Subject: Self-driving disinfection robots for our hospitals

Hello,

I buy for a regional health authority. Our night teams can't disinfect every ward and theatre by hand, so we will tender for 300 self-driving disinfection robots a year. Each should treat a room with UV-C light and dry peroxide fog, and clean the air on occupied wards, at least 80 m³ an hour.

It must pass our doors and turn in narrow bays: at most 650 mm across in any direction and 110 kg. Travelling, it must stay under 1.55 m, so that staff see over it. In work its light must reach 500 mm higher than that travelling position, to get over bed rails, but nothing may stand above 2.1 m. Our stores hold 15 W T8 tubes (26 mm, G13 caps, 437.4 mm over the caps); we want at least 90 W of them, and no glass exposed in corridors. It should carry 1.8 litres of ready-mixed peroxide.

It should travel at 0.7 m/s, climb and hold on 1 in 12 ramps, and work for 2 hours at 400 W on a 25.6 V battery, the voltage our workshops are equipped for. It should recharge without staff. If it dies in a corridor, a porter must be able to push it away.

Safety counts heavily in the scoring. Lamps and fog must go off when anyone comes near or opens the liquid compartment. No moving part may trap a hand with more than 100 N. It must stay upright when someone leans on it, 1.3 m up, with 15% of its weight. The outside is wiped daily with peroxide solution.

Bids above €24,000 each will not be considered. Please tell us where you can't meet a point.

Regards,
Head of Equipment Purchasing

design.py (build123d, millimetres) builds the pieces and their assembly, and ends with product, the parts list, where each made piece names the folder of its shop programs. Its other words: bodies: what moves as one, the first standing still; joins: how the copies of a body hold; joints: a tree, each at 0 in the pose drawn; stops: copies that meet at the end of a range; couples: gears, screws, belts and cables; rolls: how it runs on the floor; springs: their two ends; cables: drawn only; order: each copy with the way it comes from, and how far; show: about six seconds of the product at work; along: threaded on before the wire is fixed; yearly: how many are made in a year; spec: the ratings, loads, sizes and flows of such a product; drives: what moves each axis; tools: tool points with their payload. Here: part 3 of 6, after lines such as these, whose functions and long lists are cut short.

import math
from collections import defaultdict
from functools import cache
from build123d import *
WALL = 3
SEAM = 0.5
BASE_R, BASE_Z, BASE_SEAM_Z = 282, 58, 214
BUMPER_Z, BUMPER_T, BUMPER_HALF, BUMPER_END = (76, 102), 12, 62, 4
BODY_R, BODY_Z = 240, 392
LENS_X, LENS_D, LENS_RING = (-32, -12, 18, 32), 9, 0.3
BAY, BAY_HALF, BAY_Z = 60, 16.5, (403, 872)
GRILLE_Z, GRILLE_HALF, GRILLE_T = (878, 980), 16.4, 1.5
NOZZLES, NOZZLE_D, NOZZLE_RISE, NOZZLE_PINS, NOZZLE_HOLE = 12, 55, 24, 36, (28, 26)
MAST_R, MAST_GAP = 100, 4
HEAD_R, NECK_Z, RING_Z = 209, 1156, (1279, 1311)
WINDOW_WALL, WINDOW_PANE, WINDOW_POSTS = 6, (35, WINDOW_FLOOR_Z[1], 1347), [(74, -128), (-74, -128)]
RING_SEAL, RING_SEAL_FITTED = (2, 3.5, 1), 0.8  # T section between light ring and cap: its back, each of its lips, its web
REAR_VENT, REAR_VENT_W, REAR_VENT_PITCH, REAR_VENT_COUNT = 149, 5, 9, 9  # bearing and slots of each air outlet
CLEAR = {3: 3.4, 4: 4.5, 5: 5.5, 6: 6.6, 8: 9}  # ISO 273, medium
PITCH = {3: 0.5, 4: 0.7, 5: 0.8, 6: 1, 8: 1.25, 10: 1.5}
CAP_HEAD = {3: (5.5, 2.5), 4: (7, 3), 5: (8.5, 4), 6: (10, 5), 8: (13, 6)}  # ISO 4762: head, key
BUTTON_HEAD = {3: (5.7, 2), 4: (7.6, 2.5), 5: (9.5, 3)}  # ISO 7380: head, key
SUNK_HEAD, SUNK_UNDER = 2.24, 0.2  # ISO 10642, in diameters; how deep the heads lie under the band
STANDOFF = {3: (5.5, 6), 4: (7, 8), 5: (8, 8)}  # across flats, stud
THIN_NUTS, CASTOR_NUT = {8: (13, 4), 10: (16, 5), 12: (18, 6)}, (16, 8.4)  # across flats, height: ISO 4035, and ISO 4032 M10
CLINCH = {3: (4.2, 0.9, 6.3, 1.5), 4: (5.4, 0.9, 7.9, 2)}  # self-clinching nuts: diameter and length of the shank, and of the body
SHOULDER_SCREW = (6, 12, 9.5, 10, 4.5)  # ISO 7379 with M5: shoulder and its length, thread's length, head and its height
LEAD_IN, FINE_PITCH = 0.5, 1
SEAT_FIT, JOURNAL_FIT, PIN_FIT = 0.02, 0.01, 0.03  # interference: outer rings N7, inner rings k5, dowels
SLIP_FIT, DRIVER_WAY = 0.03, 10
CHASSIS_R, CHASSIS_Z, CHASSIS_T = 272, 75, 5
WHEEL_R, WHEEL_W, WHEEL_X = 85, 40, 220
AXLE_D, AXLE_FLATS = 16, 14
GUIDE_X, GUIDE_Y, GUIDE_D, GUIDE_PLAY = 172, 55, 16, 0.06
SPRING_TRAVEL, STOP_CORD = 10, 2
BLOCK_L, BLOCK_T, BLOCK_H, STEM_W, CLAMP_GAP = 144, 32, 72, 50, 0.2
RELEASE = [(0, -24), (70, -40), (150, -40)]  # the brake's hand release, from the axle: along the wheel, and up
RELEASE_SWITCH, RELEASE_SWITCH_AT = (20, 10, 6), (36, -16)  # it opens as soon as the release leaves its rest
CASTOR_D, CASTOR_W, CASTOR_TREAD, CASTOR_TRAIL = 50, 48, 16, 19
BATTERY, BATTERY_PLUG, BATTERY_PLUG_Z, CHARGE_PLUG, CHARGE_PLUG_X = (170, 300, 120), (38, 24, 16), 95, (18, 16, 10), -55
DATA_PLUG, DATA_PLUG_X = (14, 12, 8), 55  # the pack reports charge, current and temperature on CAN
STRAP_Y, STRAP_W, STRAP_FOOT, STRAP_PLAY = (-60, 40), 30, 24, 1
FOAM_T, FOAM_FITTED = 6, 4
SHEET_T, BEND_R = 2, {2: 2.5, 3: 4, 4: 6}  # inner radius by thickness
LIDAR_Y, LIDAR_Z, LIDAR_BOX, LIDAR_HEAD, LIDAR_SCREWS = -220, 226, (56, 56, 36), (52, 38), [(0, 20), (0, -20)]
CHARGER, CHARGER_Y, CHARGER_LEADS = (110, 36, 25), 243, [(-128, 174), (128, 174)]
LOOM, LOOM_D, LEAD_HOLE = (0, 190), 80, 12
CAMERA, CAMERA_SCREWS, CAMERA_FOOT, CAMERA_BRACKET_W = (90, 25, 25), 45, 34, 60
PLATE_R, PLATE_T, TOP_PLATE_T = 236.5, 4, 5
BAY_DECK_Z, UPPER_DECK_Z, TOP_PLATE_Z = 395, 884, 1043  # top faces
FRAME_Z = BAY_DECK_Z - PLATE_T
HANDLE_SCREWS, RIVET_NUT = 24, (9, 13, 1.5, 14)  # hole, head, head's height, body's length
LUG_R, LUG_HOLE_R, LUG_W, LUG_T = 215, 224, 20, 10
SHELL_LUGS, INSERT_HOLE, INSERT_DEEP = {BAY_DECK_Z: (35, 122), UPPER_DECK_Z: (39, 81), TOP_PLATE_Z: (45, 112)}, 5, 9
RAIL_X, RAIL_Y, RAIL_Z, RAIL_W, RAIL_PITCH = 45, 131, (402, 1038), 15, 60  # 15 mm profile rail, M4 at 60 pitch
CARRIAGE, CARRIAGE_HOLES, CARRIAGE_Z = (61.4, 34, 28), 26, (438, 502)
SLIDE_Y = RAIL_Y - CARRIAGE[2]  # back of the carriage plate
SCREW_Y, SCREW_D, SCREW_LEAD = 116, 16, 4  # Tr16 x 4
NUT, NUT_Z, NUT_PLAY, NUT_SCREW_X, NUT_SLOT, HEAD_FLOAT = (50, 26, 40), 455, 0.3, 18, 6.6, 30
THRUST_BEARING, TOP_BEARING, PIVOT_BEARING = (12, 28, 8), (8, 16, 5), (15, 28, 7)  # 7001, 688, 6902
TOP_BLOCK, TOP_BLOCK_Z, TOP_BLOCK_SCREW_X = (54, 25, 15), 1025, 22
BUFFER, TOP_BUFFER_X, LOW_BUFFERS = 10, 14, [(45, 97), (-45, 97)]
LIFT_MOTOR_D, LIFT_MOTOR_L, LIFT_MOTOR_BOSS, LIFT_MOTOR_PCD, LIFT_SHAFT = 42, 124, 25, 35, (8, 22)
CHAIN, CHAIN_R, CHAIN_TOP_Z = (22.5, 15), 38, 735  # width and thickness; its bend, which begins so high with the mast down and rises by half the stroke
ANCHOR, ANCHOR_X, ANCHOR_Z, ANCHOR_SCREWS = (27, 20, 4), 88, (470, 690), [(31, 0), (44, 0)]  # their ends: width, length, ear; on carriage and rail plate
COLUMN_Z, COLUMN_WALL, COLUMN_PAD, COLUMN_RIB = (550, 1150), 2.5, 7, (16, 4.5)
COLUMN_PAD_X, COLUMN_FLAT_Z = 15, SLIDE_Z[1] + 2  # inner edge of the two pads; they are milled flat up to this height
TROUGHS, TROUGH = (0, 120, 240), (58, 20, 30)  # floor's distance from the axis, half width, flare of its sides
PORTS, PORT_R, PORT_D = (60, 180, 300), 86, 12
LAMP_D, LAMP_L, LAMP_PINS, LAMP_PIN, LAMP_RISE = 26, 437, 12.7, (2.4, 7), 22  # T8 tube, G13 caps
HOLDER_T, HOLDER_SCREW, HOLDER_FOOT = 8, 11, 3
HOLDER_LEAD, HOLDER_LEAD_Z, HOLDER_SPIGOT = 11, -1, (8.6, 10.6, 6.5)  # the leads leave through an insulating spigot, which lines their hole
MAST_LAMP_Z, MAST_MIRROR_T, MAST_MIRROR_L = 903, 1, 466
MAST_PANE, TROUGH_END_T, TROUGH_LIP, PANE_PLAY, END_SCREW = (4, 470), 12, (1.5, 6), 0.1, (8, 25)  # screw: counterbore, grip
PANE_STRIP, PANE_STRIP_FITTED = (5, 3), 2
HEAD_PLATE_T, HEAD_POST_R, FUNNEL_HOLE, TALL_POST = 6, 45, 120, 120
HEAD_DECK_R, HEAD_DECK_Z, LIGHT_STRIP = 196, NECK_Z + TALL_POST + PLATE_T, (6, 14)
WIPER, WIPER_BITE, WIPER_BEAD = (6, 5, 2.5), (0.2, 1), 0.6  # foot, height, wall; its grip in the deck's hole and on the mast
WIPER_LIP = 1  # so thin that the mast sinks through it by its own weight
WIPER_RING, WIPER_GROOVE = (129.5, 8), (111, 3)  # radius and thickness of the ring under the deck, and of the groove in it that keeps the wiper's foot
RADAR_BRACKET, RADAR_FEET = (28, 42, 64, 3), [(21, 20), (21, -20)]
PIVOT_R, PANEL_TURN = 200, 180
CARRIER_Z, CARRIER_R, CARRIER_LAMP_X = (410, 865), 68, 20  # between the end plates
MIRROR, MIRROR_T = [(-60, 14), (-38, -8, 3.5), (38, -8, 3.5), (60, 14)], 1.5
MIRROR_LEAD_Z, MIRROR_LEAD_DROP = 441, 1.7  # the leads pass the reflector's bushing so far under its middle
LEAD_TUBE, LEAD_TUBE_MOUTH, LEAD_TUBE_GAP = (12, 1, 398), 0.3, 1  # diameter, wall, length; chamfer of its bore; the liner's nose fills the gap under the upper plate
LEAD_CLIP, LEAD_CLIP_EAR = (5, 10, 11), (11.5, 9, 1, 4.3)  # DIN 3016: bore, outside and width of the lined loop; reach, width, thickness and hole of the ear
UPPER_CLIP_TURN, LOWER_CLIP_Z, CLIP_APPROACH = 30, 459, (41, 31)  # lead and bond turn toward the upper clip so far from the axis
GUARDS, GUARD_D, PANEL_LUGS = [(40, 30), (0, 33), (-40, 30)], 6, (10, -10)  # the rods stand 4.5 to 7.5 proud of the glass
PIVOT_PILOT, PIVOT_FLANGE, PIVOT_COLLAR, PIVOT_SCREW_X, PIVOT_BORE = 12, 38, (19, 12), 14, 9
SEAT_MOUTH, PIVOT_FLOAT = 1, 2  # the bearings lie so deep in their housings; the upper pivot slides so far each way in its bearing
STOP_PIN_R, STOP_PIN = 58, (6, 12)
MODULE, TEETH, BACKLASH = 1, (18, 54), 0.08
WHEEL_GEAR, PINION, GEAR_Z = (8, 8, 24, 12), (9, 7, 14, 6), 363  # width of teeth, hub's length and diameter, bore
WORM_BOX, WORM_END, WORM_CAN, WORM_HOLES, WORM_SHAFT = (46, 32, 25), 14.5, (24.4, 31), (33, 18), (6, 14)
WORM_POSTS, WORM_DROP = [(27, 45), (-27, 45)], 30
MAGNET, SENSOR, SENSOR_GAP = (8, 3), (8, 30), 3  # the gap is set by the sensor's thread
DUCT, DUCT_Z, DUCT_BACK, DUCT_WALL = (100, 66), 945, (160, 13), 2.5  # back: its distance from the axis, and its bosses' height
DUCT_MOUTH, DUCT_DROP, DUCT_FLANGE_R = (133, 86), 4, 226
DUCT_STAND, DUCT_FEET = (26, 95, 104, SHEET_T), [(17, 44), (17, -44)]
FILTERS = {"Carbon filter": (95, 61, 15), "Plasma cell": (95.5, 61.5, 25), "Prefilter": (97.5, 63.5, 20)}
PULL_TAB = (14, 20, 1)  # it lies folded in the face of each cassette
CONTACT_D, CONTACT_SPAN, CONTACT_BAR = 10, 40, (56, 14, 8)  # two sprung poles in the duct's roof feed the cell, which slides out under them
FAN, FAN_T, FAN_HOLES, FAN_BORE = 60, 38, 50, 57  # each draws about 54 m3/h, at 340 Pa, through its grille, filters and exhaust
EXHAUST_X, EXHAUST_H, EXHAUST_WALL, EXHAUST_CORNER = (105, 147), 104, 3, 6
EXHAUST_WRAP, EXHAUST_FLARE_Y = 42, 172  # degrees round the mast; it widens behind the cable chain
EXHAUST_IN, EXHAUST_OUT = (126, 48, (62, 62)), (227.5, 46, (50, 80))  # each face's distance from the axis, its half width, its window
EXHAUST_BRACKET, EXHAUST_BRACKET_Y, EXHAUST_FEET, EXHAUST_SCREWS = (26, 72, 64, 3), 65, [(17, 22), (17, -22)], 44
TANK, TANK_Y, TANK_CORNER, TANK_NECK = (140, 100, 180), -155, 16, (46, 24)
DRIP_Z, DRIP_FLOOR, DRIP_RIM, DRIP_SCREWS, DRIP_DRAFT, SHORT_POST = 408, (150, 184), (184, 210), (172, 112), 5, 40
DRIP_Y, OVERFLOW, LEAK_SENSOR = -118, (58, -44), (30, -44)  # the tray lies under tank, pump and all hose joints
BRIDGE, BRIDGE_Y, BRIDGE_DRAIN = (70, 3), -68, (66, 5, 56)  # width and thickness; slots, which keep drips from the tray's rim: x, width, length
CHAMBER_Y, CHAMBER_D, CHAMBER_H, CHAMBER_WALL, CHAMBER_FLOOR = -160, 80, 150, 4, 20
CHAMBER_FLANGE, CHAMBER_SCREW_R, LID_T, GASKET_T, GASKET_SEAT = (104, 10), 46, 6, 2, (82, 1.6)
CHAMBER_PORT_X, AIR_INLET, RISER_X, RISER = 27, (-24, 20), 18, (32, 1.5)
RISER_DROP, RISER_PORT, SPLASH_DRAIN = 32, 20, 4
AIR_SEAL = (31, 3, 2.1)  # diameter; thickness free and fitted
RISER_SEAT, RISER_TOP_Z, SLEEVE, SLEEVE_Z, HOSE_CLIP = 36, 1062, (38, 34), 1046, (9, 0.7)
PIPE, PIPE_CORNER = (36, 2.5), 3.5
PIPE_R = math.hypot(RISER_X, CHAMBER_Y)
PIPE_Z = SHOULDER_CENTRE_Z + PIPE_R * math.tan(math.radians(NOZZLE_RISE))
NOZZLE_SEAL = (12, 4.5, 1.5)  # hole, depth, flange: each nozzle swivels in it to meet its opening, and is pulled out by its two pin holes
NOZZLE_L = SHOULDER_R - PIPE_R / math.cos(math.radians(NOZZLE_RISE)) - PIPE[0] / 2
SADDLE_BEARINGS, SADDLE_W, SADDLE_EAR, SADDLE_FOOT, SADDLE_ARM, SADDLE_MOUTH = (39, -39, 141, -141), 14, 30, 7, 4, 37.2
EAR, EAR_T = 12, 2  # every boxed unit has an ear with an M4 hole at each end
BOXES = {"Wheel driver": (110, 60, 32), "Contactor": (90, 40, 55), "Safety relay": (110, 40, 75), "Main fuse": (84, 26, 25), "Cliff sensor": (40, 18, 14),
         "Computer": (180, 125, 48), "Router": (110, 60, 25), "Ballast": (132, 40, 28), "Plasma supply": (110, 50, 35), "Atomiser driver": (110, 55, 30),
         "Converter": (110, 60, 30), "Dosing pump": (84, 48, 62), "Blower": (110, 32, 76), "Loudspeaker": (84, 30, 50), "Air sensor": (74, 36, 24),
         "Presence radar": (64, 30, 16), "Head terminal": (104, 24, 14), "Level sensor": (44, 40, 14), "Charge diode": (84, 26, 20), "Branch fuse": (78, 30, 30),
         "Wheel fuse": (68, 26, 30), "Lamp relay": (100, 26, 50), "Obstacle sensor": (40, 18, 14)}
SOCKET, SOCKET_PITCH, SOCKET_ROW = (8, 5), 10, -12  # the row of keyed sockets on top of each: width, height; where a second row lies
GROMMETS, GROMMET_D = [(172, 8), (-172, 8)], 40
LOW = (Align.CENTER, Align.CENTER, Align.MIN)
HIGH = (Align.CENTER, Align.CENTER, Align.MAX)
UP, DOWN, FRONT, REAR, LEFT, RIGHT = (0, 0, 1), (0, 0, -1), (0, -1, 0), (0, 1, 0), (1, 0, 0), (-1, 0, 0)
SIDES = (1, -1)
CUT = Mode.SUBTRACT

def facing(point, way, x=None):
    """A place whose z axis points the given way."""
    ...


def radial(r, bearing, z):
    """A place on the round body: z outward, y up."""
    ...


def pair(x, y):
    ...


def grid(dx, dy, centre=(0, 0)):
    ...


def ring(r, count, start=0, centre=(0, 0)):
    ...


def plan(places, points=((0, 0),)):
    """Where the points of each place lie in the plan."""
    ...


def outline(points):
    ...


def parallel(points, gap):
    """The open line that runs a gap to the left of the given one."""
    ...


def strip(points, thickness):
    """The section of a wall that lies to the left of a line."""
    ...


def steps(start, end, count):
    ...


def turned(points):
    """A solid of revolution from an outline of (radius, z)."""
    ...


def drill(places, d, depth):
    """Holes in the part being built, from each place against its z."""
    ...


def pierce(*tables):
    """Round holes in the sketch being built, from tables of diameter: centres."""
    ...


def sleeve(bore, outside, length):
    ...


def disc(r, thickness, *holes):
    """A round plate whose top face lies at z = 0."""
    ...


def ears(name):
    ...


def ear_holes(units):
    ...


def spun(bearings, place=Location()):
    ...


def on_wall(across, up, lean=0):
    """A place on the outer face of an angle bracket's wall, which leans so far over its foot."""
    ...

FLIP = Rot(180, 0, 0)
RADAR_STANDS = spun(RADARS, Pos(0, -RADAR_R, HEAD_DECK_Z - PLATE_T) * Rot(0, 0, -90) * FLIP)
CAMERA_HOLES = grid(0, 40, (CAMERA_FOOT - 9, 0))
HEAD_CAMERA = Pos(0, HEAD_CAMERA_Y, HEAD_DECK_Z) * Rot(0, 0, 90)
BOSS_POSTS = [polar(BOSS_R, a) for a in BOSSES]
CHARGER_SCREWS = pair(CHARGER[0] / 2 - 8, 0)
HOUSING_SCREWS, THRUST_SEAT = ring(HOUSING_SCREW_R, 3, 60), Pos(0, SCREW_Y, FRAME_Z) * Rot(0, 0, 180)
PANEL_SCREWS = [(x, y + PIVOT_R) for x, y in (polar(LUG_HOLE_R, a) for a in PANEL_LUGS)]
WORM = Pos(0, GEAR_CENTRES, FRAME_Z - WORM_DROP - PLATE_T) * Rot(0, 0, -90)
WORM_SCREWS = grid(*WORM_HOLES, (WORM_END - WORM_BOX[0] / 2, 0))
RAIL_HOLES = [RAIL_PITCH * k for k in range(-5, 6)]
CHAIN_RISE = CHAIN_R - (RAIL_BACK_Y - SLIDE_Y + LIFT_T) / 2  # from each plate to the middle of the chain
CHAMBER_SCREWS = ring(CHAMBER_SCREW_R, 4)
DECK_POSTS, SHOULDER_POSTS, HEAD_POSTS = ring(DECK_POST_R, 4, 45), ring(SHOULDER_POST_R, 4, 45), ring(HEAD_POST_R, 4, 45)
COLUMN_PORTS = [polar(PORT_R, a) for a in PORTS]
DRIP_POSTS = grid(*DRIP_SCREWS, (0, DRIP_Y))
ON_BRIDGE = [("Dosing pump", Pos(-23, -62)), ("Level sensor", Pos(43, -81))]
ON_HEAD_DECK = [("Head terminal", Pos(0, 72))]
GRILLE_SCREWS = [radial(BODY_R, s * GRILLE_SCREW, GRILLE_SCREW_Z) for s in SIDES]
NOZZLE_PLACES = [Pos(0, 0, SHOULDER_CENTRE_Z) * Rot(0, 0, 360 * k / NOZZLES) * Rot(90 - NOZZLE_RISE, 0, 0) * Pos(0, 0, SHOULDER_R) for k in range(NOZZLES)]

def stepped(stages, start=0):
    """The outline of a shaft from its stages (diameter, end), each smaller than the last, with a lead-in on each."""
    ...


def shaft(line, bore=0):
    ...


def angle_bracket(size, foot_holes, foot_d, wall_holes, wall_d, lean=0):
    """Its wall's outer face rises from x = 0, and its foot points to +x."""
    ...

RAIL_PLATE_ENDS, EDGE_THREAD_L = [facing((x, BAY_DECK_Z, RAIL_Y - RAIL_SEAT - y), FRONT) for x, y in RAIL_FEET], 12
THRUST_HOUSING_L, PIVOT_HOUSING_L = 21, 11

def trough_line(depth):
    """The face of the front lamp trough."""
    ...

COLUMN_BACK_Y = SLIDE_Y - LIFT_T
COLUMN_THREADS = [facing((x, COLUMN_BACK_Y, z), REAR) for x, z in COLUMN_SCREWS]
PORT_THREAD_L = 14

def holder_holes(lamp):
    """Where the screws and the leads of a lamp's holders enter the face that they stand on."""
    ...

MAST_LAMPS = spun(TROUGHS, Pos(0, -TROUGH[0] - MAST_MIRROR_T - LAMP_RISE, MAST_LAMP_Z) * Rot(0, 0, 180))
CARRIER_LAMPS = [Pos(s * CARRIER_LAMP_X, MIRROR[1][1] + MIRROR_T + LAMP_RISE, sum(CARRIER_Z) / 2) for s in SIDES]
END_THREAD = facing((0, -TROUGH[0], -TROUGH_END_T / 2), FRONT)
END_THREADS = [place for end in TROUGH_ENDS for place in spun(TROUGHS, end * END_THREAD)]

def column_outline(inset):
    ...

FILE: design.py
def column_section():
    with BuildSketch() as section:
        add(column_outline(0))
        add(column_outline(COLUMN_WALL), mode=CUT)
        with Locations(*pair(COLUMN_PAD_X + MAST_R / 2, COLUMN_BACK_Y - COLUMN_PAD)):  # pads for the carriage plate's screws
            RectangleRounded(MAST_R, MAST_R, 1, align=(Align.CENTER, Align.MIN))
        with Locations(*spun(PORTS, Pos(0, -PORT_R - PORT_D / 2))):
            SlotOverall(2 * PORT_D, PORT_D, rotation=90)
        with Locations(*spun(TROUGHS, Pos(0, -TROUGH[0]))):  # ribs for the lamp holders' screws
            Rectangle(*COLUMN_RIB, align=(Align.CENTER, Align.MIN))
        add(column_outline(0), mode=Mode.INTERSECT)
        pierce({5 - PITCH[5]: COLUMN_PORTS})
    return section.sketch


def make_column():
    with BuildPart() as column:
        extrude(Pos(0, 0, COLUMN_Z[0]) * column_section(), amount=COLUMN_Z[1] - COLUMN_Z[0])
        drill([(*p, COLUMN_Z[1]) for p in COLUMN_PORTS], 5, PORT_THREAD_L)
        with Locations((0, COLUMN_BACK_Y, COLUMN_FLAT_Z)):
            Box(MAST_R, MAST_R, 2 * MAST_R, align=(Align.CENTER, Align.MIN, Align.MAX), mode=CUT)
        drill(COLUMN_THREADS, 6, COLUMN_PAD)
        drill(END_THREADS, 4, COLUMN_RIB[1])
        for screws, leads in map(holder_holes, MAST_LAMPS):
            drill(screws, 3, MAST_MIRROR_T + COLUMN_RIB[1])
            drill(leads, HOLDER_LEAD, MAST_MIRROR_T + COLUMN_RIB[1])
    return column.part


def trough_section(play):
    with BuildSketch() as section:
        add(outline([(x - math.copysign(play, x), *rest) for x, *rest in trough_line(MAST_R / 2)]))
        Circle(MAST_R, mode=Mode.INTERSECT)
    return section.sketch


END_SEAT = END_THREAD * Pos(0, 0, END_SCREW[1])


def make_trough_end():
    """Its lip keeps the pane in; one screw takes it off, to change the lamp."""
    with BuildPart() as block:
        extrude(Pos(0, 0, -TROUGH_END_T) * trough_section(2 * PANE_PLAY), amount=TROUGH_END_T + TROUGH_LIP[1])
        Cylinder(MAST_R - TROUGH_LIP[0], TROUGH_LIP[1], align=LOW, mode=CUT)
        drill([END_SEAT], CLEAR[4], END_SCREW[1])
        drill([END_SEAT * FLIP], END_SCREW[0], MAST_R)
    return block.part


MAST_MIRROR = trough_line(28)


def reflector(line, thickness, middle, length, lamps, screw_hole):
    with BuildPart() as sheet:
        with BuildSketch(Plane.XY.offset(middle)):
            add(strip(line, thickness))
        extrude(amount=length / 2, both=True)
        for screws, leads in map(holder_holes, lamps):
            drill(screws, screw_hole, thickness)
            drill(leads, HOLDER_LEAD, thickness)
    return sheet.part


def make_mast_reflector():
    return reflector(MAST_MIRROR, MAST_MIRROR_T, MAST_LAMP_Z, MAST_MIRROR_L, MAST_LAMPS[:1], CLEAR[3])


HEAD_PLATE_TAPS = {5: HEAD_POSTS}
HEAD_DECK_TAPS = {4: [*WINDOW_POSTS, *BOSS_POSTS, *plan(RADAR_STANDS, RADAR_FEET), *plan([HEAD_CAMERA], CAMERA_HOLES), *ear_holes(ON_HEAD_DECK)]}


def make_head_plate():
    return disc(MAST_R, HEAD_PLATE_T, HEAD_PLATE_TAPS, {CLEAR[5] + 0.5: COLUMN_PORTS, GROMMET_D: [(0, 0)]})


def make_head_deck():
    return disc(HEAD_DECK_R, PLATE_T, HEAD_DECK_TAPS, {CLEAR[5]: HEAD_POSTS, GROMMET_D: [(0, 0)], 60: grid(230, 170)})


# ---- Lamp carriers
CARRIER_TAPS, CARRIER_DOWELS = {4: pair(PIVOT_SCREW_X, 0)}, {STOP_PIN[0] - PIN_FIT: [(STOP_PIN_R, 0)]}
LOWER_CLIP_SEAT = facing((LEAD_CLIP_EAR[0], MIRROR[1][1] + MIRROR_T, LOWER_CLIP_Z), REAR)
UPPER_CLIP_SEAT = Pos(*HOUSING_SCREWS[1], UPPER_DECK_Z - PLATE_T + PIVOT_HOUSING_L) * Rot(0, 0, UPPER_CLIP_TURN)


def make_carrier_plate():
    with BuildPart() as plate:
        with BuildSketch():
            Circle(CARRIER_R)
            for side in SIDES:  # it stays inside the body's round, shut or open
                with Locations((0, side * PIVOT_R)):
                    Circle(PLATE_R, mode=Mode.INTERSECT)
            pierce(CARRIER_TAPS, CARRIER_DOWELS, {PIVOT_PILOT + 0.3: [(0, 0)], CLEAR[4]: PANEL_SCREWS})
            with Locations(*[(x, y + GUARD_D) for x, y in GUARDS]):  # notches for the guard rods
                SlotCenterToCenter(2 * GUARD_D, GUARD_D + 0.2, rotation=90, mode=CUT)
        extrude(amount=-PLATE_T)
    return plate.part


def make_side_reflector():
    with BuildPart() as sheet:
        add(reflector(MIRROR, MIRROR_T, sum(CARRIER_Z) / 2, CARRIER_Z[1] - CARRIER_Z[0], CARRIER_LAMPS, CLINCH[3][0]))
        drill([facing((0, MIRROR[1][1], MIRROR_LEAD_Z), FRONT)], LEAD_HOLE, MIRROR_T)
        drill([LOWER_CLIP_SEAT], CLINCH[4][0], MIRROR_T)
    return sheet.part


def make_lead_tube():
    d, wall, length = LEAD_TUBE
    with BuildPart() as tube:
        with BuildSketch():
            Circle(d / 2)
            Circle(d / 2 - wall, mode=CUT)
        extrude(amount=-length)
        chamfer(tube.edges().filter_by(GeomType.CIRCLE).group_by(SortBy.RADIUS)[0], LEAD_TUBE_MOUTH)
    return tube.part


GUARD_L = CARRIER_Z[1] - CARRIER_Z[0] + 2 * PLATE_T


def make_guard_rod():
    with BuildPart() as rod:
        Cylinder(GUARD_D / 2, GUARD_L, align=LOW)
    return rod.part


PIVOT_PILOT_L = 2.5
GEAR_SEAT_END = CARRIER_Z[0] - PLATE_T - GEAR_Z
DRIVE_PIVOT = stepped([(PIVOT_FLANGE, PLATE_T), PIVOT_COLLAR, (PIVOT_BEARING[0] - SLIP_FIT, GEAR_SEAT_END - sum(WHEEL_GEAR[:2])), (WHEEL_GEAR[3] - 0.03, GEAR_SEAT_END)])
HOLLOW_PIVOT = stepped([(PIVOT_FLANGE, PLATE_T), (PIVOT_COLLAR[0], PIVOT_COLLAR[1] - PIVOT_FLOAT), (PIVOT_BEARING[0] - SLIP_FIT, PIVOT_COLLAR[1] + PIVOT_BEARING[2] + PIVOT_FLOAT)])
PIVOT_BACK = stepped([(PIVOT_PILOT, PIVOT_PILOT_L)])
PIVOT_FLAT = WHEEL_GEAR[3] / 2 - 1


def pivot(line, bore):
    with BuildPart() as part:
        add(shaft([(r, -z) for r, z in PIVOT_BACK[::-1]] + line, bore))
        drill([(*p, PLATE_T) for p in CARRIER_TAPS[4]], CLEAR[4], PLATE_T)
    return part.part


def make_drive_pivot():
    with BuildPart() as part:
        add(pivot(DRIVE_PIVOT, 0))
        with Locations((PIVOT_FLAT, 0, GEAR_SEAT_END)):  # flat for the gear's set screw
            Box(WHEEL_GEAR[3], WHEEL_GEAR[3], WHEEL_GEAR[1], align=(Align.MIN, Align.CENTER, Align.MAX), mode=CUT)
    return part.part


def make_hollow_pivot():
    return pivot(HOLLOW_PIVOT, PIVOT_BORE)


def spur_outline(teeth):
    """Involute teeth of 20 degrees, one of them on +x."""
    pitch, pressure = MODULE * teeth / 2, math.radians(20)
    base, root, tip = pitch * math.cos(pressure), pitch - 1.25 * MODULE, pitch + MODULE
    involute = lambda r: math.tan(a := math.acos(min(base / r, 1))) - a
    half = lambda r: (math.pi * MODULE / 2 - BACKLASH) / (2 * pitch) + involute(pitch) - involute(r)
    spot = lambda r, a: Vector(r * math.cos(a), r * math.sin(a))
    edges, step = [], 2 * math.pi / teeth
    for k in range(teeth):
        rising, falling = ([spot(r, k * step + s * half(r)) for r in steps(root, tip, 5)] for s in (-1, 1))
        edges += [Edge.make_spline(rising), Edge.make_line(rising[-1], falling[-1]), Edge.make_spline(falling[::-1]),
                  Edge.make_line(falling[0], spot(root, (k + 1) * step - half(root)))]
    return Face(Wire(edges))


def gear(teeth, width, hub_l, hub_d, bore, screw):
    with BuildPart() as wheel:
        Cylinder(hub_d / 2, hub_l, align=LOW, rotation=(0, 0, 180))
        extrude(Pos(0, 0, hub_l) * spur_outline(teeth), amount=width)
        Cylinder(bore / 2, hub_l + width, align=LOW, rotation=(0, 0, 180), mode=CUT)
        drill([facing((hub_d / 2, 0, hub_l / 2), LEFT)], screw, hub_d / 2)
    return wheel.part


def make_pinion():
    return gear(TEETH[0], *PINION, 3)


def make_panel_gear():
    return gear(TEETH[1], *WHEEL_GEAR, 4)


def make_panel_motor_plate():
    with BuildPart() as plate:
        with BuildSketch():
            with Locations((0, WORM_POSTS[0][1])):
                RectangleRounded(2 * WORM_POSTS[0][0] + 16, WORM_BOX[0] + 2, 8)
            pierce({11: plan([WORM]), CLEAR[3]: plan([WORM], WORM_SCREWS), CLEAR[4]: WORM_POSTS})
        extrude(amount=PLATE_T)
    return plate.part


# ---- Air and fog
DUCT_FACE = facing((0, -DUCT_BACK[0], DUCT_Z), FRONT)
CELL_DEPTH = DUCT_BACK[1] + FILTERS["Carbon filter"][2] + FILTERS["Plasma cell"][2] / 2
CONTACT_SEAT = facing((0, DUCT[1] / 2 + CELL_DEPTH * math.tan(math.radians(1)), CELL_DEPTH), REAR) * Rot(-1, 0, 0)
CONTACT_HOLES = [CONTACT_SEAT * Pos(*p) for p in pair(CONTACT_SPAN / 2, 0)]
DUCT_INSERTS = [DUCT_FACE.inverse() * place * Pos(0, 0, -GRILLE_T - 0.1) for place in GRILLE_SCREWS]


def duct_drum(r):
    """A cylinder about the body's axis, which lies behind the duct."""
    return Solid.make_cylinder(r, 2 * DUCT[0], Plane((0, -DUCT[0], -DUCT_BACK[0]), LEFT, REAR))

def duct_form(inset):
    with BuildPart() as form:
        with BuildSketch(Plane.XY.offset(50)):
            with Locations((0, -DUCT_DROP)):
                RectangleRounded(*(size - 2 * inset for size in DUCT_MOUTH), 4 - inset)
        extrude(amount=40, taper=-1)
        add(duct_drum(DUCT_FLANGE_R + inset), mode=CUT)
        with BuildSketch(Plane.XY.offset(inset)):
            RectangleRounded(*(size - 2 * inset for size in DUCT), 3 - inset)
        extrude(amount=80, taper=-1)
    return form.part


def make_air_duct():
    with BuildPart() as bosses:
        with BuildSketch(Plane.XY.offset(BODY_R - DUCT_BACK[0])):
            with Locations(*plan([place * Pos(0, 0, -4) for place in DUCT_INSERTS])):
                Circle(INSERT_HOLE + 0.3)
        extrude(amount=-25, taper=-1)
        add(duct_drum(BODY_R - GRILLE_T - 0.1) - duct_drum(DUCT_FLANGE_R + 1), mode=Mode.INTERSECT)
    with BuildPart() as duct:
        add(duct_form(0))
        add(duct_drum(PLATE_R), mode=Mode.INTERSECT)
        add(duct_form(DUCT_WALL), mode=CUT)
        add(bosses.part)
        drill(DUCT_INSERTS, INSERT_HOLE, INSERT_DEEP)
        drill(CONTACT_HOLES, CONTACT_D, 2 * DUCT_WALL)
        with BuildSketch(Plane.XY.offset(DUCT_WALL)):  # bosses for the fan's screws, which the filters lie on
            with Locations(*grid(FAN_HOLES, FAN_HOLES)):
                Circle(3.6)
        extrude(amount=DUCT_BACK[1] - DUCT_WALL, taper=1)
        for d, centres in {FAN_BORE: [(0, 0)], 2.8: grid(FAN_HOLES, FAN_HOLES)}.items():
            drill([(*p, DUCT_BACK[1]) for p in centres], d, DUCT_BACK[1])
    return duct.part


def make_duct_stand():
    rise = DUCT_Z - UPPER_DECK_Z
    with BuildPart() as stand:
        add(angle_bracket(DUCT_STAND, DUCT_FEET, CLEAR[4], grid(FAN_HOLES, FAN_HOLES, (0, rise)), 4))
        drill([on_wall(0, rise)], FAN_BORE + 0.5, SHEET_T)
    return stand.part


EXHAUST_MOUTHS = [(radial(r, a, 0), window) for a, (r, _, window) in ((BAY, EXHAUST_IN), (REAR_VENT, EXHAUST_OUT))]
EXHAUST_NUTS = [facing((EXHAUST_X[1], EXHAUST_BRACKET_Y + s * EXHAUST_SCREWS / 2, 0), LEFT) for s in SIDES]
WINDOW_CUT_R = 4


def exhaust_form(inset):
    """The left exhaust, about the fan's height; turned over, it is the right one."""
    (inner, outer), wrap = EXHAUST_X, math.radians(EXHAUST_WRAP)
    on_face = lambda a, r, across: tuple((radial(r, a, 0) * Pos(across, 0)).position)[:2]
    on_side = lambda a, r: (outer, (outer * math.sin(math.radians(a)) - r) / math.cos(math.radians(a)))
    spots = [on_face(90 - EXHAUST_WRAP, inner, -2 * EXHAUST_CORNER), on_face(BAY, EXHAUST_IN[0], -EXHAUST_IN[1]), on_side(BAY, EXHAUST_IN[0]),
             on_side(REAR_VENT, EXHAUST_OUT[0]), on_face(REAR_VENT, *EXHAUST_OUT[:2]), (inner, EXHAUST_FLARE_Y)]
    line = [(*p, EXHAUST_CORNER + 1) for p in spots] + [(inner, -inner * math.tan(wrap / 2), inner)]
    with BuildPart() as form:
        extrude(outline(parallel(line[-1:] + line + line[:1], inset)[1:-1]), amount=EXHAUST_H / 2 - inset, both=True)
        fillet(form.faces().filter_by(Axis.Z).edges(), EXHAUST_CORNER - inset)
    return form.part


def make_exhaust():
    with BuildPart() as duct:
        add(exhaust_form(0))
        add(exhaust_form(EXHAUST_WALL), mode=CUT)
        for place, window in EXHAUST_MOUTHS:
            with BuildSketch(Plane(place)):
                RectangleRounded(*window, WINDOW_CUT_R)
            extrude(amount=EXHAUST_WALL + 1, both=True, mode=CUT)
        drill(EXHAUST_NUTS, RIVET_NUT[0], EXHAUST_WALL)
    return duct.part


def make_exhaust_bracket():
    return angle_bracket(EXHAUST_BRACKET, EXHAUST_FEET, CLEAR[4], pair(EXHAUST_SCREWS / 2, DUCT_Z - UPPER_DECK_Z), CLEAR[6])


def tank_form(inset):
    with BuildPart() as form:
        with Locations((0, 0, inset)):
            Box(*(size - 2 * inset for size in TANK), align=LOW)
        fillet(form.edges(), TANK_CORNER - inset)
        with Locations((0, 0, TANK[2] - inset)):
            Cylinder(TANK_NECK[0] / 2 - inset, TANK_NECK[1], align=LOW)
        fillet(form.edges().sort_by(Axis.Z)[-1], 6 - inset)
        fillet(form.faces().filter_by(Axis.Z).sort_by(Axis.Z)[1].inner_wires()[0].edges(), 4 + inset)
    return form.part


TANK_MOUTH = 25


def make_tank():
    with BuildPart() as tank:
        add(tank_form(0))
        add(tank_form(WALL), mode=CUT)
        drill([(0, 0, TANK[2] + TANK_NECK[1])], TANK_MOUTH, 2 * WALL)
    return tank.part


DRIP_DEPTH = BAY_DECK_Z + SHORT_POST - DRIP_Z
STANDPIPE, STANDPIPE_HOLE = (OVERFLOW[0], OVERFLOW[1] - DRIP_Y, WALL), 10.5


def drip_form(inset, rim):
    """All that lies inside and above the drip tray's face."""
    with BuildPart() as form:
        for z in (inset, DRIP_DEPTH + inset):
            grown = z * math.tan(math.radians(DRIP_DRAFT)) - inset
            with BuildSketch(Plane.XY.offset(z)):
                RectangleRounded(DRIP_FLOOR[0] + 2 * grown, DRIP_FLOOR[1] + 2 * grown, TANK_CORNER + grown)
        loft()
        fillet(form.edges().group_by(Axis.Z)[0], 7 - inset)
        with Locations((0, 0, DRIP_DEPTH + inset)):
            Box(*rim, 2 * WALL, align=LOW)
        fillet(form.faces().filter_by(Axis.Z).sort_by(Axis.Z)[1].inner_wires()[0].edges(), 1 + inset)
    return form.part


def make_drip_tray():
    with BuildPart() as pan:
        add(drip_form(0, DRIP_RIM))
        add(drip_form(WALL, DRIP_RIM), mode=CUT)
        drill([(*p, DRIP_DEPTH + WALL) for p in grid(*DRIP_SCREWS)], CLEAR[4], WALL)
        drill([STANDPIPE], STANDPIPE_HOLE, WALL)
    return pan.part


BRIDGE_TAPS, BRIDGE_SCREWS = {4: ear_holes(ON_BRIDGE), SENSOR[0]: [LEAK_SENSOR]}, [p for p in DRIP_POSTS if p[1] > DRIP_Y]


def make_pump_bridge():
    with BuildPart() as plate:
        with BuildSketch():
            with Locations((0, BRIDGE_Y)):
                RectangleRounded(DRIP_RIM[0], BRIDGE[0], 4)
            with Locations(*pair(BRIDGE_DRAIN[0] + BRIDGE_DRAIN[1] / 2, BRIDGE_Y)):
                SlotOverall(BRIDGE_DRAIN[2], BRIDGE_DRAIN[1], rotation=90, mode=CUT)
            pierce(BRIDGE_TAPS, {CLEAR[4]: BRIDGE_SCREWS})
        extrude(amount=-BRIDGE[1])
    return plate.part


CHAMBER_BORE = CHAMBER_D - 2 * CHAMBER_WALL
CHAMBER_LINE = stepped([CHAMBER_FLANGE, (CHAMBER_D, CHAMBER_H)])  # drawn mouth down
CHAMBER_TAPS = {10: [(0, 0), *pair(CHAMBER_PORT_X, 0)]}
LID_HOLES = {CLEAR[4]: CHAMBER_SCREWS, AIR_INLET[1]: [(AIR_INLET[0], 0)], RISER_SEAT: [(RISER_X, 0)]}


def make_fog_chamber():
    with BuildPart() as chamber:
        add(shaft(CHAMBER_LINE))
        Cylinder(CHAMBER_BORE / 2, CHAMBER_H - CHAMBER_FLOOR, align=LOW, mode=CUT)
        Cylinder(GASKET_SEAT[0] / 2, GASKET_SEAT[1], align=LOW, mode=CUT)
        drill([(*p, CHAMBER_H) for p in CHAMBER_TAPS[10]], 10, CHAMBER_FLOOR)
        drill([(*p, CHAMBER_FLANGE[1]) for p in CHAMBER_SCREWS], CLEAR[4], CHAMBER_FLANGE[1])
    return chamber.part


def make_chamber_lid():
    return disc(CHAMBER_FLANGE[0] / 2, LID_T, LID_HOLES)


def make_chamber_gasket():
    return sleeve(CHAMBER_BORE + 1, GASKET_SEAT[0] - 1, GASKET_T)


def make_blower_gasket():
    return sleeve(AIR_INLET[1], *AIR_SEAL[:2])


PIPE_OUTLETS = [place * Pos(0, 0, -NOZZLE_L) for place in NOZZLE_PLACES]
PIPE_INLET, PIPE_MOUTH = Pos(RISER_X, CHAMBER_Y, PIPE_Z - PIPE[0]) * FLIP, 25
RISER_Z = (UPPER_DECK_Z - PLATE_T - LID_T - RISER_DROP, RISER_TOP_Z)
RISER_PORTS = [facing((0, s * RISER[0] / 2, RISER_DROP / 2), (0, s, 0)) for s in SIDES]


def ring_section(inset):
    """Six-sided, with a flat for the nozzles."""
    r, rise = PIPE[0] / 2 - inset, math.radians(NOZZLE_RISE)
    half = [(r * (1 - math.sin(rise)) / math.cos(rise), -r), (r / math.cos(rise), 0), (r * (1 - math.sin(rise)) / math.cos(rise), r)]
    return [(s * u, s * v, PIPE_CORNER - inset) for s in SIDES for u, v in half]


def ring_form(inset):
    with BuildPart() as stub:  # it takes the riser's hose, and lets the ring drain
        with Locations(PIPE_INLET * Pos(0, 0, -inset)):
            Cylinder(RISER[0] / 2 - inset, PIPE[0] - inset, align=HIGH)
        fillet(stub.edges().sort_by(Axis.Z)[0], PIPE[1] + LEAD_IN - inset)
    with BuildPart() as form:
        add(turned([(PIPE_R + u, PIPE_Z + v, r) for u, v, r in ring_section(inset)]), rotation=(0, 0, 180 / NOZZLES))
        add(stub.part)
        fillet(form.edges(Select.NEW), LEAD_IN + inset)
    return form.part


def make_ring_pipe():
    with BuildPart() as pipe:
        add(ring_form(0))
        add(ring_form(PIPE[1]), mode=CUT)
        drill([place * Pos(0, 0, 1) for place in PIPE_OUTLETS], NOZZLE_SEAL[0], PIPE[0] / 3)
        drill([PIPE_INLET * Pos(0, 0, 1)], PIPE_MOUTH, PIPE[0] / 3)
    return pipe.part


def make_riser():
    with BuildPart() as tube:
        add(sleeve(RISER[0] - 2 * RISER[1], RISER[0], RISER_Z[1] - RISER_Z[0]))
        drill(RISER_PORTS, RISER_PORT, RISER[0] / 2)
    return tube.part


def make_splash_plate():
    return disc((RISER[0] - RISER[1]) / 2, RISER[1], {SPLASH_DRAIN: [(0, 0)]})


def make_pipe_saddle():
    rise = PIPE_Z - TOP_PLATE_Z
    with BuildPart() as saddle:
        with BuildSketch():
            add(outline([(-SADDLE_W, 0), (SADDLE_EAR + 6, 0), (SADDLE_EAR + 6, SADDLE_FOOT), (SADDLE_W / 2, SADDLE_FOOT, 4), (SADDLE_W / 2, rise),
                         (-SADDLE_W / 2, rise), (-SADDLE_W / 2, SADDLE_FOOT, 4), (-SADDLE_W, SADDLE_FOOT)]))
            with Locations((0, rise)):
                add(outline(ring_section(-0.15 - SADDLE_ARM)))
                add(outline(ring_section(-0.15)), mode=CUT)
            jaw = [(SADDLE_MOUTH / 2, rise), (SADDLE_MOUTH / 2, rise + 3), (PIPE[0], rise + PIPE[0])]
            add(outline(jaw + [(-y, z) for y, z in jaw[::-1]]), mode=CUT)
        extrude(amount=LUG_T / 2, both=True)
        drill([facing((SADDLE_EAR, SADDLE_FOOT, 0), REAR)], CLEAR[4], SADDLE_FOOT)
    return saddle.part


# ---- Standard parts
def screw_blank(head, d, length, key):
    top = max(p[1] for p in head)
    with BuildPart() as screw:
        add(turned([(0, top), *head, (d / 2, LEAD_IN - length), (d / 2 - LEAD_IN, -length), (0, -length)]))
        with BuildSketch(Plane.XY.offset(top)):
            RegularPolygon(key / 2, 6, major_radius=False)
        extrude(amount=-0.6 * key, mode=CUT)
    return screw.part


def make_cap_screw(d, length):
    r, key = CAP_HEAD[d][0] / 2, CAP_HEAD[d][1]
    return screw_blank([(r - d / 10, d), (r, 0.9 * d), (r, 0), (d / 2, 0)], d, length, key)


def make_button_screw(d, length):
    r, key = BUTTON_HEAD[d][0] / 2, BUTTON_HEAD[d][1]
    return screw_blank([(0.45 * d, 0.55 * d), (0.8 * r, 0.35 * d), (r, 0.1 * d), (r, 0), (d / 2, 0)], d, length, key)


def make_sunk_screw(d, length):
    return screw_blank([(SUNK_HEAD * d / 2, 0), (d / 2, (1 - SUNK_HEAD) * d / 2)], d, length, round(d * 2 / 3))


def make_shoulder_screw():
    d, length, thread, head, height = SHOULDER_SCREW
    return screw_blank([(head / 2, height), (head / 2, 0), (d / 2, 0), (d / 2, -length), (2.5, -length)], 5, length + thread, d / 2)


def make_tapping_screw(d, length):
    return screw_blank([(0.65 * d, 0.8 * d), (0.94 * d, 0.5 * d), (0.94 * d, 0), (d / 2, 0)], d, length, d / 2)


def standoff_thread(d, length):
    return min(2.5 * d, length - 3)


def make_standoff(d, length):
    flats, stud = STANDOFF[d]
    with BuildPart() as standoff:
        with BuildSketch():
            RegularPolygon(flats / 2, 6, major_radius=False)
        extrude(amount=length)
        Cylinder(d / 2, stud, align=HIGH)
        drill([(0, 0, length)], d, standoff_thread(d, length))
    return standoff.part


def make_pin(d, length):
    with BuildPart() as pin:
        Cylinder(d / 2, length, align=LOW)
        chamfer(pin.edges().filter_by(GeomType.CIRCLE), min(d, length) / 10)
    return pin.part


def make_clinch_nut(d):
    shank, shank_l, body, body_l = CLINCH[d]
    return shaft([(shank / 2, -shank_l), (shank / 2, 0), (body / 2, 0), (body / 2, body_l)], d)


def make_insert():
    return shaft([(2.5, -6), (2.5, 0)], 4)


def make_rivet_nut():
    hole, head, height, length = RIVET_NUT
    return shaft([(hole / 2, -length), (hole / 2, 0), (head / 2, 0), (head / 2, height)], 6)


def make_stop_ring():
    with BuildPart() as o_ring:
        Torus((GUIDE_D - 0.1 + STOP_CORD) / 2, STOP_CORD / 2)
    return o_ring.part


def race(bearing):
    return bearing[0] + 0.32 * (bearing[1] - bearing[0])


def make_inner_ring(bearing):
    return sleeve(bearing[0], race(bearing), bearing[2])


def make_outer_ring(bearing):
    return sleeve(race(bearing) + 0.2, *bearing[1:])


# ---- Bought units
HUB_FACE = WHEEL_X - WHEEL_W / 2 - GUIDE_X
HUB_R, HUB_STATOR_R, HUB_BRAKE_R = 68, 55, 30


def make_hub_stator():
    with BuildPart() as stator:
        Cylinder(AXLE_D / 2, BLOCK_T)
        Box(AXLE_D, AXLE_FLATS, BLOCK_T, mode=Mode.INTERSECT)
        add(shaft([(AXLE_D * 0.7, BLOCK_T / 2), (AXLE_D * 0.7, HUB_FACE - 10), (HUB_BRAKE_R, HUB_FACE - 10), (HUB_BRAKE_R, HUB_FACE + 4),
                   (HUB_STATOR_R, HUB_FACE + 4), (HUB_STATOR_R, HUB_FACE + WHEEL_W - 8)]))
        with BuildSketch(Plane.XY.offset(HUB_FACE - 9)):  # the release, reached under the base's rim, latches the brake open; it is drawn fixed
            add(strip(RELEASE[::-1], 10))
        extrude(amount=5)
        with Locations((*RELEASE_SWITCH_AT, HUB_FACE - 9)):
            Box(*RELEASE_SWITCH, align=LOW)
    return stator.part


def make_hub_rotor():
    back, front, gap = HUB_FACE, HUB_FACE + WHEEL_W, 0.1
    return turned([(0, front - 3), (HUB_R - 8, front - 3), (HUB_R - 5, front), (HUB_R, front), (HUB_R, back), (HUB_BRAKE_R + gap, back), (HUB_BRAKE_R + gap, back + 4 - gap),
                   (HUB_STATOR_R + gap, back + 4 - gap), (HUB_STATOR_R + gap, front - 8 + gap), (0, front - 8 + gap)])


def make_tyre():
    return turned([(HUB_R, HUB_FACE), (WHEEL_R, HUB_FACE, 10), (WHEEL_R, HUB_FACE + WHEEL_W, 10), (HUB_R, HUB_FACE + WHEEL_W)])


CASTOR_AXLE = facing((0, CASTOR_TRAIL, CASTOR_D / 2 - CHASSIS_Z + CHASSIS_T), LEFT)
CASTOR_STEM, CASTOR_COLLAR, CASTOR_PIN = 15, 9, (8, 32)


def make_castor_stem():
    with BuildPart() as stem:
        Cylinder(5, CASTOR_STEM, align=LOW)
        with BuildSketch():
            RegularPolygon(8, 6, major_radius=False)
        extrude(amount=-CASTOR_COLLAR)
        Cylinder(CASTOR_PIN[0] / 2, CASTOR_PIN[1], align=HIGH)
    return stem.part


def make_castor_hood():
    web = CASTOR_W - 2 * CASTOR_TREAD - 0.4
    with BuildPart() as hood:
        with Locations(CASTOR_AXLE):
            Cylinder(CASTOR_D / 2 - 4, web)
        with Locations((0, 0, -CASTOR_COLLAR - 0.1)):
            Cylinder(web / 2 - 0.2, CASTOR_PIN[1], align=HIGH)
        drill([(0, 0, 0)], CASTOR_PIN[0] + 0.2, CASTOR_PIN[1] + 0.1)
        drill([CASTOR_AXLE * Pos(0, 0, web)], CASTOR_PIN[0] + 0.2, 2 * web)
    return hood.part


def make_castor_wheels():
    r, outer, inner = CASTOR_D / 2, CASTOR_W / 2, CASTOR_W / 2 - CASTOR_TREAD
    half = [(CASTOR_PIN[0] / 2, inner), (r, inner, 2), (r, outer, 4)]
    return shaft([(p[0], -p[1], *p[2:]) for p in half[::-1]] + half)


def make_box(name, fins=0, side_socket=False, rows=1):
    length, width, height = BOXES[name]
    with BuildPart() as unit:
        with BuildSketch():
            RectangleRounded(length, width, 3)
            pierce({CLEAR[4]: ears(name)})
        extrude(amount=EAR_T)
        Box(length - 2 * EAR, width, height, align=LOW)
        chamfer(unit.edges().group_by(Axis.Z)[-1], 1.5)
        if fins:
            with Locations(*[(0, y, height) for y in steps(-0.42 * width, 0.42 * width, fins) if abs(y) > SOCKET[1]]):
                Box(length, 0.45 * width / fins, height / 5, align=HIGH, mode=CUT)
        with Locations(*[facing((0, -width / 2, height / 2), FRONT) if side_socket else (0, k * SOCKET_ROW, height) for k in range(rows)]):
            Box(min(length - 2 * EAR - 4, 8 * SOCKET_PITCH), *SOCKET, align=LOW)
    return unit.part


def make_obstacle_sensor():
    with BuildPart() as sensor:
        add(make_box("Obstacle sensor", side_socket=True))
        drill([(0, 0, BOXES["Obstacle sensor"][2])], LENS_D, 1)
    return sensor.part


def make_blower():
    seat, spigot = AIR_SEAL[2] - PLATE_T, AIR_INLET[1] / 2 - 0.4
    with BuildPart() as blower:
        add(make_box("Blower"))
        add(shaft([(spigot, -PLATE_T - 2), (spigot, seat), (AIR_SEAL[0] / 2, seat), (AIR_SEAL[0] / 2, 0)], 2 * spigot - 2))
    return blower.part


def make_battery():
    with BuildPart() as battery:
        Box(*BATTERY, align=LOW)
        fillet(battery.edges(), 5)
        for x, plug in ((0, BATTERY_PLUG), (CHARGE_PLUG_X, CHARGE_PLUG), (DATA_PLUG_X, DATA_PLUG)):
            with Locations((x, (BATTERY[1] + plug[1]) / 2, BATTERY_PLUG_Z)):
                Box(*plug)
    return battery.part


def make_battery_pad():
    with BuildPart() as pad:
        Box(BATTERY[0] - 20, STRAP_W, FOAM_T, align=HIGH)
    return pad.part


def make_charging_block():
    with BuildPart() as block:
        Box(*CHARGER, align=HIGH)
        fillet(block.edges().filter_by(Axis.Z), 5)
        with Locations(*[(x, CHARGER[1] / 2, -CHARGER[2]) for x, _ in pair(CHARGER[0] / 5, 0)]):  # sprung contacts
            Box(CHARGER[0] / 4, 6, CHARGER[2] / 2.5, align=LOW)
        drill(CHARGER_SCREWS, CLEAR[4], CHARGER[2])
    return block.part


def make_lidar():
    with BuildPart() as lidar:
        Box(*LIDAR_BOX, align=LOW)
        fillet(lidar.edges().filter_by(Axis.Z), 6)
        Cylinder(LIDAR_HEAD[0] / 2, LIDAR_BOX[2] + LIDAR_HEAD[1], align=LOW)
        fillet(lidar.edges().sort_by(Axis.Z)[-1], 4)
        drill([Pos(*p) * FLIP for p in LIDAR_SCREWS], 3, 8)
    return lidar.part


def make_camera():
    with BuildPart() as camera:
        with BuildSketch():
            SlotOverall(*CAMERA[:2])
        extrude(amount=CAMERA[2])
        drill([(x, 0, CAMERA[2]) for x in LENS_X], LENS_D, 1)
        drill([Pos(*p) * FLIP for p in pair(CAMERA_SCREWS / 2, 0)], 3, 4)
    return camera.part


def make_bumper():
    with BuildPart() as edge:
        with BuildSketch(Plane.XZ.rotated((0, 0, -BUMPER_HALF - 90))):
            add(outline([(BASE_R, BUMPER_Z[0]), (BASE_R + BUMPER_T, BUMPER_Z[0] + 1, 5), (BASE_R + BUMPER_T, BUMPER_Z[1] - 1, 5), (BASE_R, BUMPER_Z[1])]))
        revolve(axis=Axis.Z, revolution_arc=2 * BUMPER_HALF)
        ends = edge.faces().filter_by(GeomType.PLANE).edges()
        chamfer([e for e in ends if math.hypot(e.center().X, e.center().Y) > BASE_R + 1], BUMPER_END)
    return edge.part


def rail_bar(length, play):
    w, waist, h = RAIL_W / 2 + play, RAIL_W / 2 - 2 + play, RAIL_W
    half = [(w, -play), (w, 0.45 * h), (waist, 0.58 * h), (waist, 0.68 * h), (w, 0.8 * h), (w, h + play)]
    with BuildPart() as bar:
        with BuildSketch(Plane.XZ):
            add(outline(half + [(-x, z) for x, z in half[::-1]]))
        extrude(amount=length / 2, both=True)
    return bar.part


RAIL_SINK, CARRIAGE_GAP = 5.3, 4.3


def make_rail():
    with BuildPart() as rail:
        add(rail_bar(RAIL_Z[1] - RAIL_Z[0], 0))
        with Locations(*[(0, z, RAIL_W) for z in RAIL_HOLES]):
            CounterBoreHole(CLEAR[4] / 2, 3.75, RAIL_SINK)
    return rail.part


def make_carriage():
    length, width, height = CARRIAGE
    with BuildPart() as carriage:
        with Locations((0, 0, CARRIAGE_GAP)):
            Box(width, 0.64 * length, height - CARRIAGE_GAP, align=LOW)
            Box(width - 1, length, height - CARRIAGE_GAP - 1, align=LOW)  # end caps
        add(rail_bar(length, 0.1), mode=CUT)
        drill([(*p, height) for p in grid(CARRIAGE_HOLES, CARRIAGE_HOLES)], 4, 5)
    return carriage.part


JOURNAL_Z = FRAME_Z - 2 * THRUST_BEARING[2]
LOCK_THREAD_L, SCREW_TIP_Z = 9, 351
SCREW_TOP_Z = TOP_BLOCK_Z + 4


def make_lead_screw():
    stages = [(LIFT_SHAFT[0], SCREW_TIP_Z, JOURNAL_Z - LOCK_THREAD_L), (THRUST_BEARING[0], JOURNAL_Z - LOCK_THREAD_L, JOURNAL_Z + 1),
              (THRUST_BEARING[0] + JOURNAL_FIT, JOURNAL_Z + 1, FRAME_Z), (SCREW_D, FRAME_Z, TOP_BLOCK_Z - 2),
              (10, TOP_BLOCK_Z - 2, SCREW_TOP_Z - 1), (TOP_BEARING[0] - SLIP_FIT, SCREW_TOP_Z - 1, SCREW_TOP_Z + TOP_BEARING[2] + 1)]
    return shaft([(d / 2, z) for d, *ends in stages for z in ends])


def make_lead_nut():
    with BuildPart() as nut:
        Box(NUT[0], NUT[2], NUT[1] - NUT_PLAY, align=HIGH)
        drill([facing((0, NUT[2], SLIDE_Y + NUT_PLAY - SCREW_Y), REAR)], SCREW_D + 0.1, 2 * NUT[2])
        drill(pair(NUT_SCREW_X, 0), 5, EDGE_THREAD_L)
    return nut.part


def make_lock_nut(d, size=None):
    flats, height = size or THIN_NUTS[d]
    with BuildPart() as nut:
        with BuildSketch():
            RegularPolygon(flats / 2, 6, major_radius=False)
            Circle(d / 2, mode=CUT)
        extrude(amount=height)
        add(shaft([(0.46 * flats, 0), (0.6 * flats, 0.1 * d), (0.6 * flats, height - 0.1 * d), (0.46 * flats, height)]), mode=Mode.INTERSECT)
    return nut.part


def make_lift_motor():
    r, gearbox, encoder = LIFT_MOTOR_D / 2, -41.5, 15 - LIFT_MOTOR_L
    with BuildPart() as motor:
        add(shaft([(r - 2, -LIFT_MOTOR_L), (r - 2, encoder), (r - 0.3, encoder), (r - 0.3, gearbox), (r, gearbox), (r, 0), (LIFT_MOTOR_BOSS / 2, 0), (LIFT_MOTOR_BOSS / 2, 2.5)]))
        drill(ring(LIFT_MOTOR_PCD / 2, 4, 45), 4, 8)
        drill([(0, 0, 3)], LIFT_SHAFT[0] + 0.1, 23)
    return motor.part


def make_motor_shaft(d, length):
    with BuildPart() as spindle:
        add(shaft([(d / 2, -19.9), *stepped([(d, length)])]))
        with Locations((d / 2 - 0.5, 0, length)):
            Box(d, d, length - 3, align=(Align.MIN, Align.CENTER, Align.MAX), mode=CUT)
    return spindle.part


WORM_TAIL = (WORM_END - WORM_BOX[0] - WORM_CAN[1], 0, -WORM_BOX[2] / 2)


def make_worm_motor():
    with BuildPart() as motor:
        with Locations((WORM_END - WORM_BOX[0] / 2, 0)):
            Box(*WORM_BOX, align=HIGH)
        fillet(motor.edges().filter_by(Axis.Z), 3)
        Cylinder(5, 0.8, align=LOW)
        with Locations(facing(WORM_TAIL, LEFT)):
            Cylinder(WORM_CAN[0] / 2, WORM_CAN[1], align=LOW)
        drill([(0, 0, 1)], WORM_SHAFT[0] + 0.1, 21)
        drill(WORM_SCREWS, 3, 5)
    return motor.part


def make_sensor():
    with BuildPart() as sensor:
        Cylinder(SENSOR[0] / 2, SENSOR[1], align=LOW)
    return sensor.part


def make_buffer():
    return shaft([(2, -BUFFER), (2, 0), (BUFFER / 2, 0), (BUFFER / 2, BUFFER, 1)])


def make_chain_anchor():
    width, length, ear = ANCHOR
    with BuildPart() as anchor:
        Box(width, length, CHAIN_RISE + CHAIN[1] / 2, align=LOW)
        Box(ANCHOR_SCREWS[1][0] + 6, length, ear, align=(Align.MIN, Align.CENTER, Align.MIN))
        with Locations((0, 0, CHAIN_RISE)):
            Box(CHAIN[0] + SEAM, length, CHAIN[1] + SEAM, mode=CUT)
        drill([(*p, ear) for p in ANCHOR_SCREWS], CLEAR[4], ear)
    return anchor.part


def make_bushing(hole):
    return turned([(hole / 2 - 1, -6), (hole / 2, -4), (hole / 2, 0), (hole / 2 + 2, 0), (hole / 2 + 2, 1.5), (hole / 2 - 2, 1.5, 1), (hole / 2 - 2, -6)])

def make_pivot_liner():
    r, length = PIVOT_BORE / 2 + 0.04, HOLLOW_PIVOT[-1][1] + PLATE_T + 1
    return shaft([(r - LEAD_IN, -length), (r, 1 - length), (r, 0), (r + 2, 0), (r + 2, 1)], PIVOT_BORE - 2)


def make_lead_clip():
    """P-clip, drawn shut, with its screw on the z axis. Its lining squeezes the two leads by 0.5."""
    (bore, outside, loop_w), (reach, width, thickness, hole) = LEAD_CLIP, LEAD_CLIP_EAR
    with BuildPart() as clip:
        with BuildSketch():
            Circle(width / 2)
            Rectangle(reach, width, align=(Align.MAX, Align.CENTER))
            Circle(hole / 2, mode=CUT)
        extrude(amount=thickness)
        with BuildSketch(Plane.XZ):
            with Locations((-reach, outside / 2)):
                Circle(outside / 2)
                Circle(bore / 2, mode=CUT)
        extrude(amount=loop_w / 2, both=True)
    return clip.part


def make_lamp():
    end = [(LAMP_D / 2, LAMP_L / 2 - 22), (LAMP_D / 2 - 1.5, LAMP_L / 2 - 16), (LAMP_D / 2 - 0.5, LAMP_L / 2 - 14), (LAMP_D / 2 - 0.5, LAMP_L / 2)]
    with BuildPart() as lamp:
        add(shaft([(r, -z) for r, z in end[::-1]] + end))
        with Locations(*pair(LAMP_PINS / 2, 0)):
            Cylinder(LAMP_PIN[0] / 2, LAMP_L + 2 * LAMP_PIN[1])
    return lamp.part


def make_lamp_holder():
    """Push-in G13 holder. The lamp's cap lies at z = 0; the foot is under the lamp."""
    with BuildPart() as holder:
        with BuildSketch():
            Circle(LAMP_D / 2 - 1)
            Rectangle(LAMP_D - 2, LAMP_RISE, align=(Align.CENTER, Align.MAX))
        extrude(amount=-HOLDER_T)
        chamfer(holder.edges().group_by(Axis.Y)[0].sort_by(Axis.Z)[0], 1.5)
        with Locations((0, -LAMP_RISE)):
            Box(LAMP_D - 8, HOLDER_FOOT, HOLDER_SCREW + 5, align=(Align.CENTER, Align.MIN, Align.MIN))
        with Locations(*pair(LAMP_PINS / 2, -LAMP_PIN[0] / 2)):
            Box(LAMP_PIN[0], LAMP_D, LAMP_PIN[1], align=(Align.CENTER, Align.MIN, Align.MAX), mode=CUT)
        drill([HOLDER_SEAT], CLEAR[3], HOLDER_FOOT)
        add(facing((0, -LAMP_RISE, HOLDER_LEAD_Z), FRONT) * sleeve(*HOLDER_SPIGOT))
    return holder.part


HOLDER_SEAT = facing((0, HOLDER_FOOT - LAMP_RISE, HOLDER_SCREW), REAR)


def make_mast_pane():
    """It lies on two foam strips, and is stepped at both ends for the lips."""
    thickness, length = MAST_PANE
    with BuildPart() as pane:
        extrude(trough_section(PANE_STRIP_FITTED / math.cos(math.radians(TROUGH[2]))), amount=length - 3 * PANE_PLAY)
        Cylinder(MAST_R - thickness, length, align=LOW, mode=CUT)
        step_h = TROUGH_LIP[1] + 3 * PANE_PLAY
        with Locations((0, 0, 0), (0, 0, length - step_h)):
            add(sleeve(2 * (MAST_R - TROUGH_LIP[0] - PANE_PLAY), 2 * MAST_R + 2, step_h), mode=CUT)
    return pane.part


FLANK = Pos(TROUGH[1], -TROUGH[0]) * Rot(0, 0, TROUGH[2] - 90)  # x runs out along the flank of the front trough, y into its wall
AXIS_FROM_FLANK = FLANK.inverse().position
PANE_STRIP_SEAT = FLANK * Pos(AXIS_FROM_FLANK.X + math.sqrt((MAST_R - SEAM) ** 2 - AXIS_FROM_FLANK.Y**2), 0)


def make_pane_strip():
    """Drawn free."""
    with BuildPart() as foam:
        Box(*PANE_STRIP, MAST_PANE[1] - 2 * (TROUGH_LIP[1] + 1), align=(Align.MAX, Align.MAX, Align.CENTER))
    return foam.part


def make_wiper():
    """Drawn free. Its foot lies in the groove under the deck, and the slope under its lip leads the mast's edges in."""
    (foot, height, wall), root, lip = WIPER, MAST_R + MAST_GAP + WIPER_BITE[0], MAST_R - WIPER_BITE[1]
    sole = -WALL - WIPER_GROOVE[1]
    return turned([(root - wall, sole), (root + foot, sole), (root + foot, -WALL), (root + foot - 1, WIPER_BEAD - WALL), (root + foot - 2, -WALL - SEAM), (root, -WALL - SEAM),
                   (root, 0), (root - wall + WIPER_LIP, 0), (lip + WIPER_LIP, height), (lip, height), (root - wall, 0)])


def make_ring_seal():
    """Drawn free: the cap squeezes its web by a fifth."""
    (back, lip, web), r = RING_SEAL, HEAD_R - WALL
    return turned([(r - back, -lip), (r, -lip), (r, 0), (HEAD_R, 0), (HEAD_R, web), (r, web), (r - back / 4, web + lip), (r - back, web + lip)])


def make_fan():
    with BuildPart() as fan:
        with BuildSketch():
            RectangleRounded(FAN, FAN, 4)
            pierce({FAN_BORE: [(0, 0)], 4.3: grid(FAN_HOLES, FAN_HOLES)})
            Circle(FAN / 4.5)
        extrude(amount=FAN_T)
        with PolarLocations(0.35 * FAN, 4, 45):  # struts
            Box(FAN / 3, 3, 2, align=LOW)
        with Locations((0, 0, 0.55 * FAN_T)), PolarLocations(0.31 * FAN, 7):  # blades
            Box(0.26 * FAN, 0.7 * FAN_T, 1, rotation=(50, 0, 0))
    return fan.part


def make_filter(name):
    width, height, thickness = FILTERS[name]
    with BuildPart() as cassette:
        with BuildSketch():
            RectangleRounded(width, height, 2)
            with GridLocations(width / 13, 0, 12, 1):  # gaps between pleats or plates
                Rectangle(width / 24, height - 8, mode=CUT)
        extrude(amount=thickness)
        if name != "Prefilter":
            with Locations((0, height / 2 - 3, thickness)):
                Box(PULL_TAB[0] + 6, PULL_TAB[1] + 8, 3 * PULL_TAB[2], align=(Align.CENTER, Align.MAX, Align.MAX), mode=CUT)
                Box(*PULL_TAB, align=(Align.CENTER, Align.MAX, Align.MAX))
    return cassette.part


def make_cell_contact():
    """Its conical plungers are drawn as the cell pushes them in."""
    r, reach = CONTACT_D / 2 - 0.1, CONTACT_SEAT.position.Y - FILTERS["Plasma cell"][1] / 2
    with BuildPart() as contact:
        Box(*CONTACT_BAR, align=LOW)
        fillet(contact.edges().filter_by(Axis.Z), 3)
        with Locations(*pair(CONTACT_SPAN / 2, 0)):
            Cylinder(r, DUCT_WALL, align=HIGH)
            Cone(1, r - 1, reach, align=HIGH)
    return contact.part
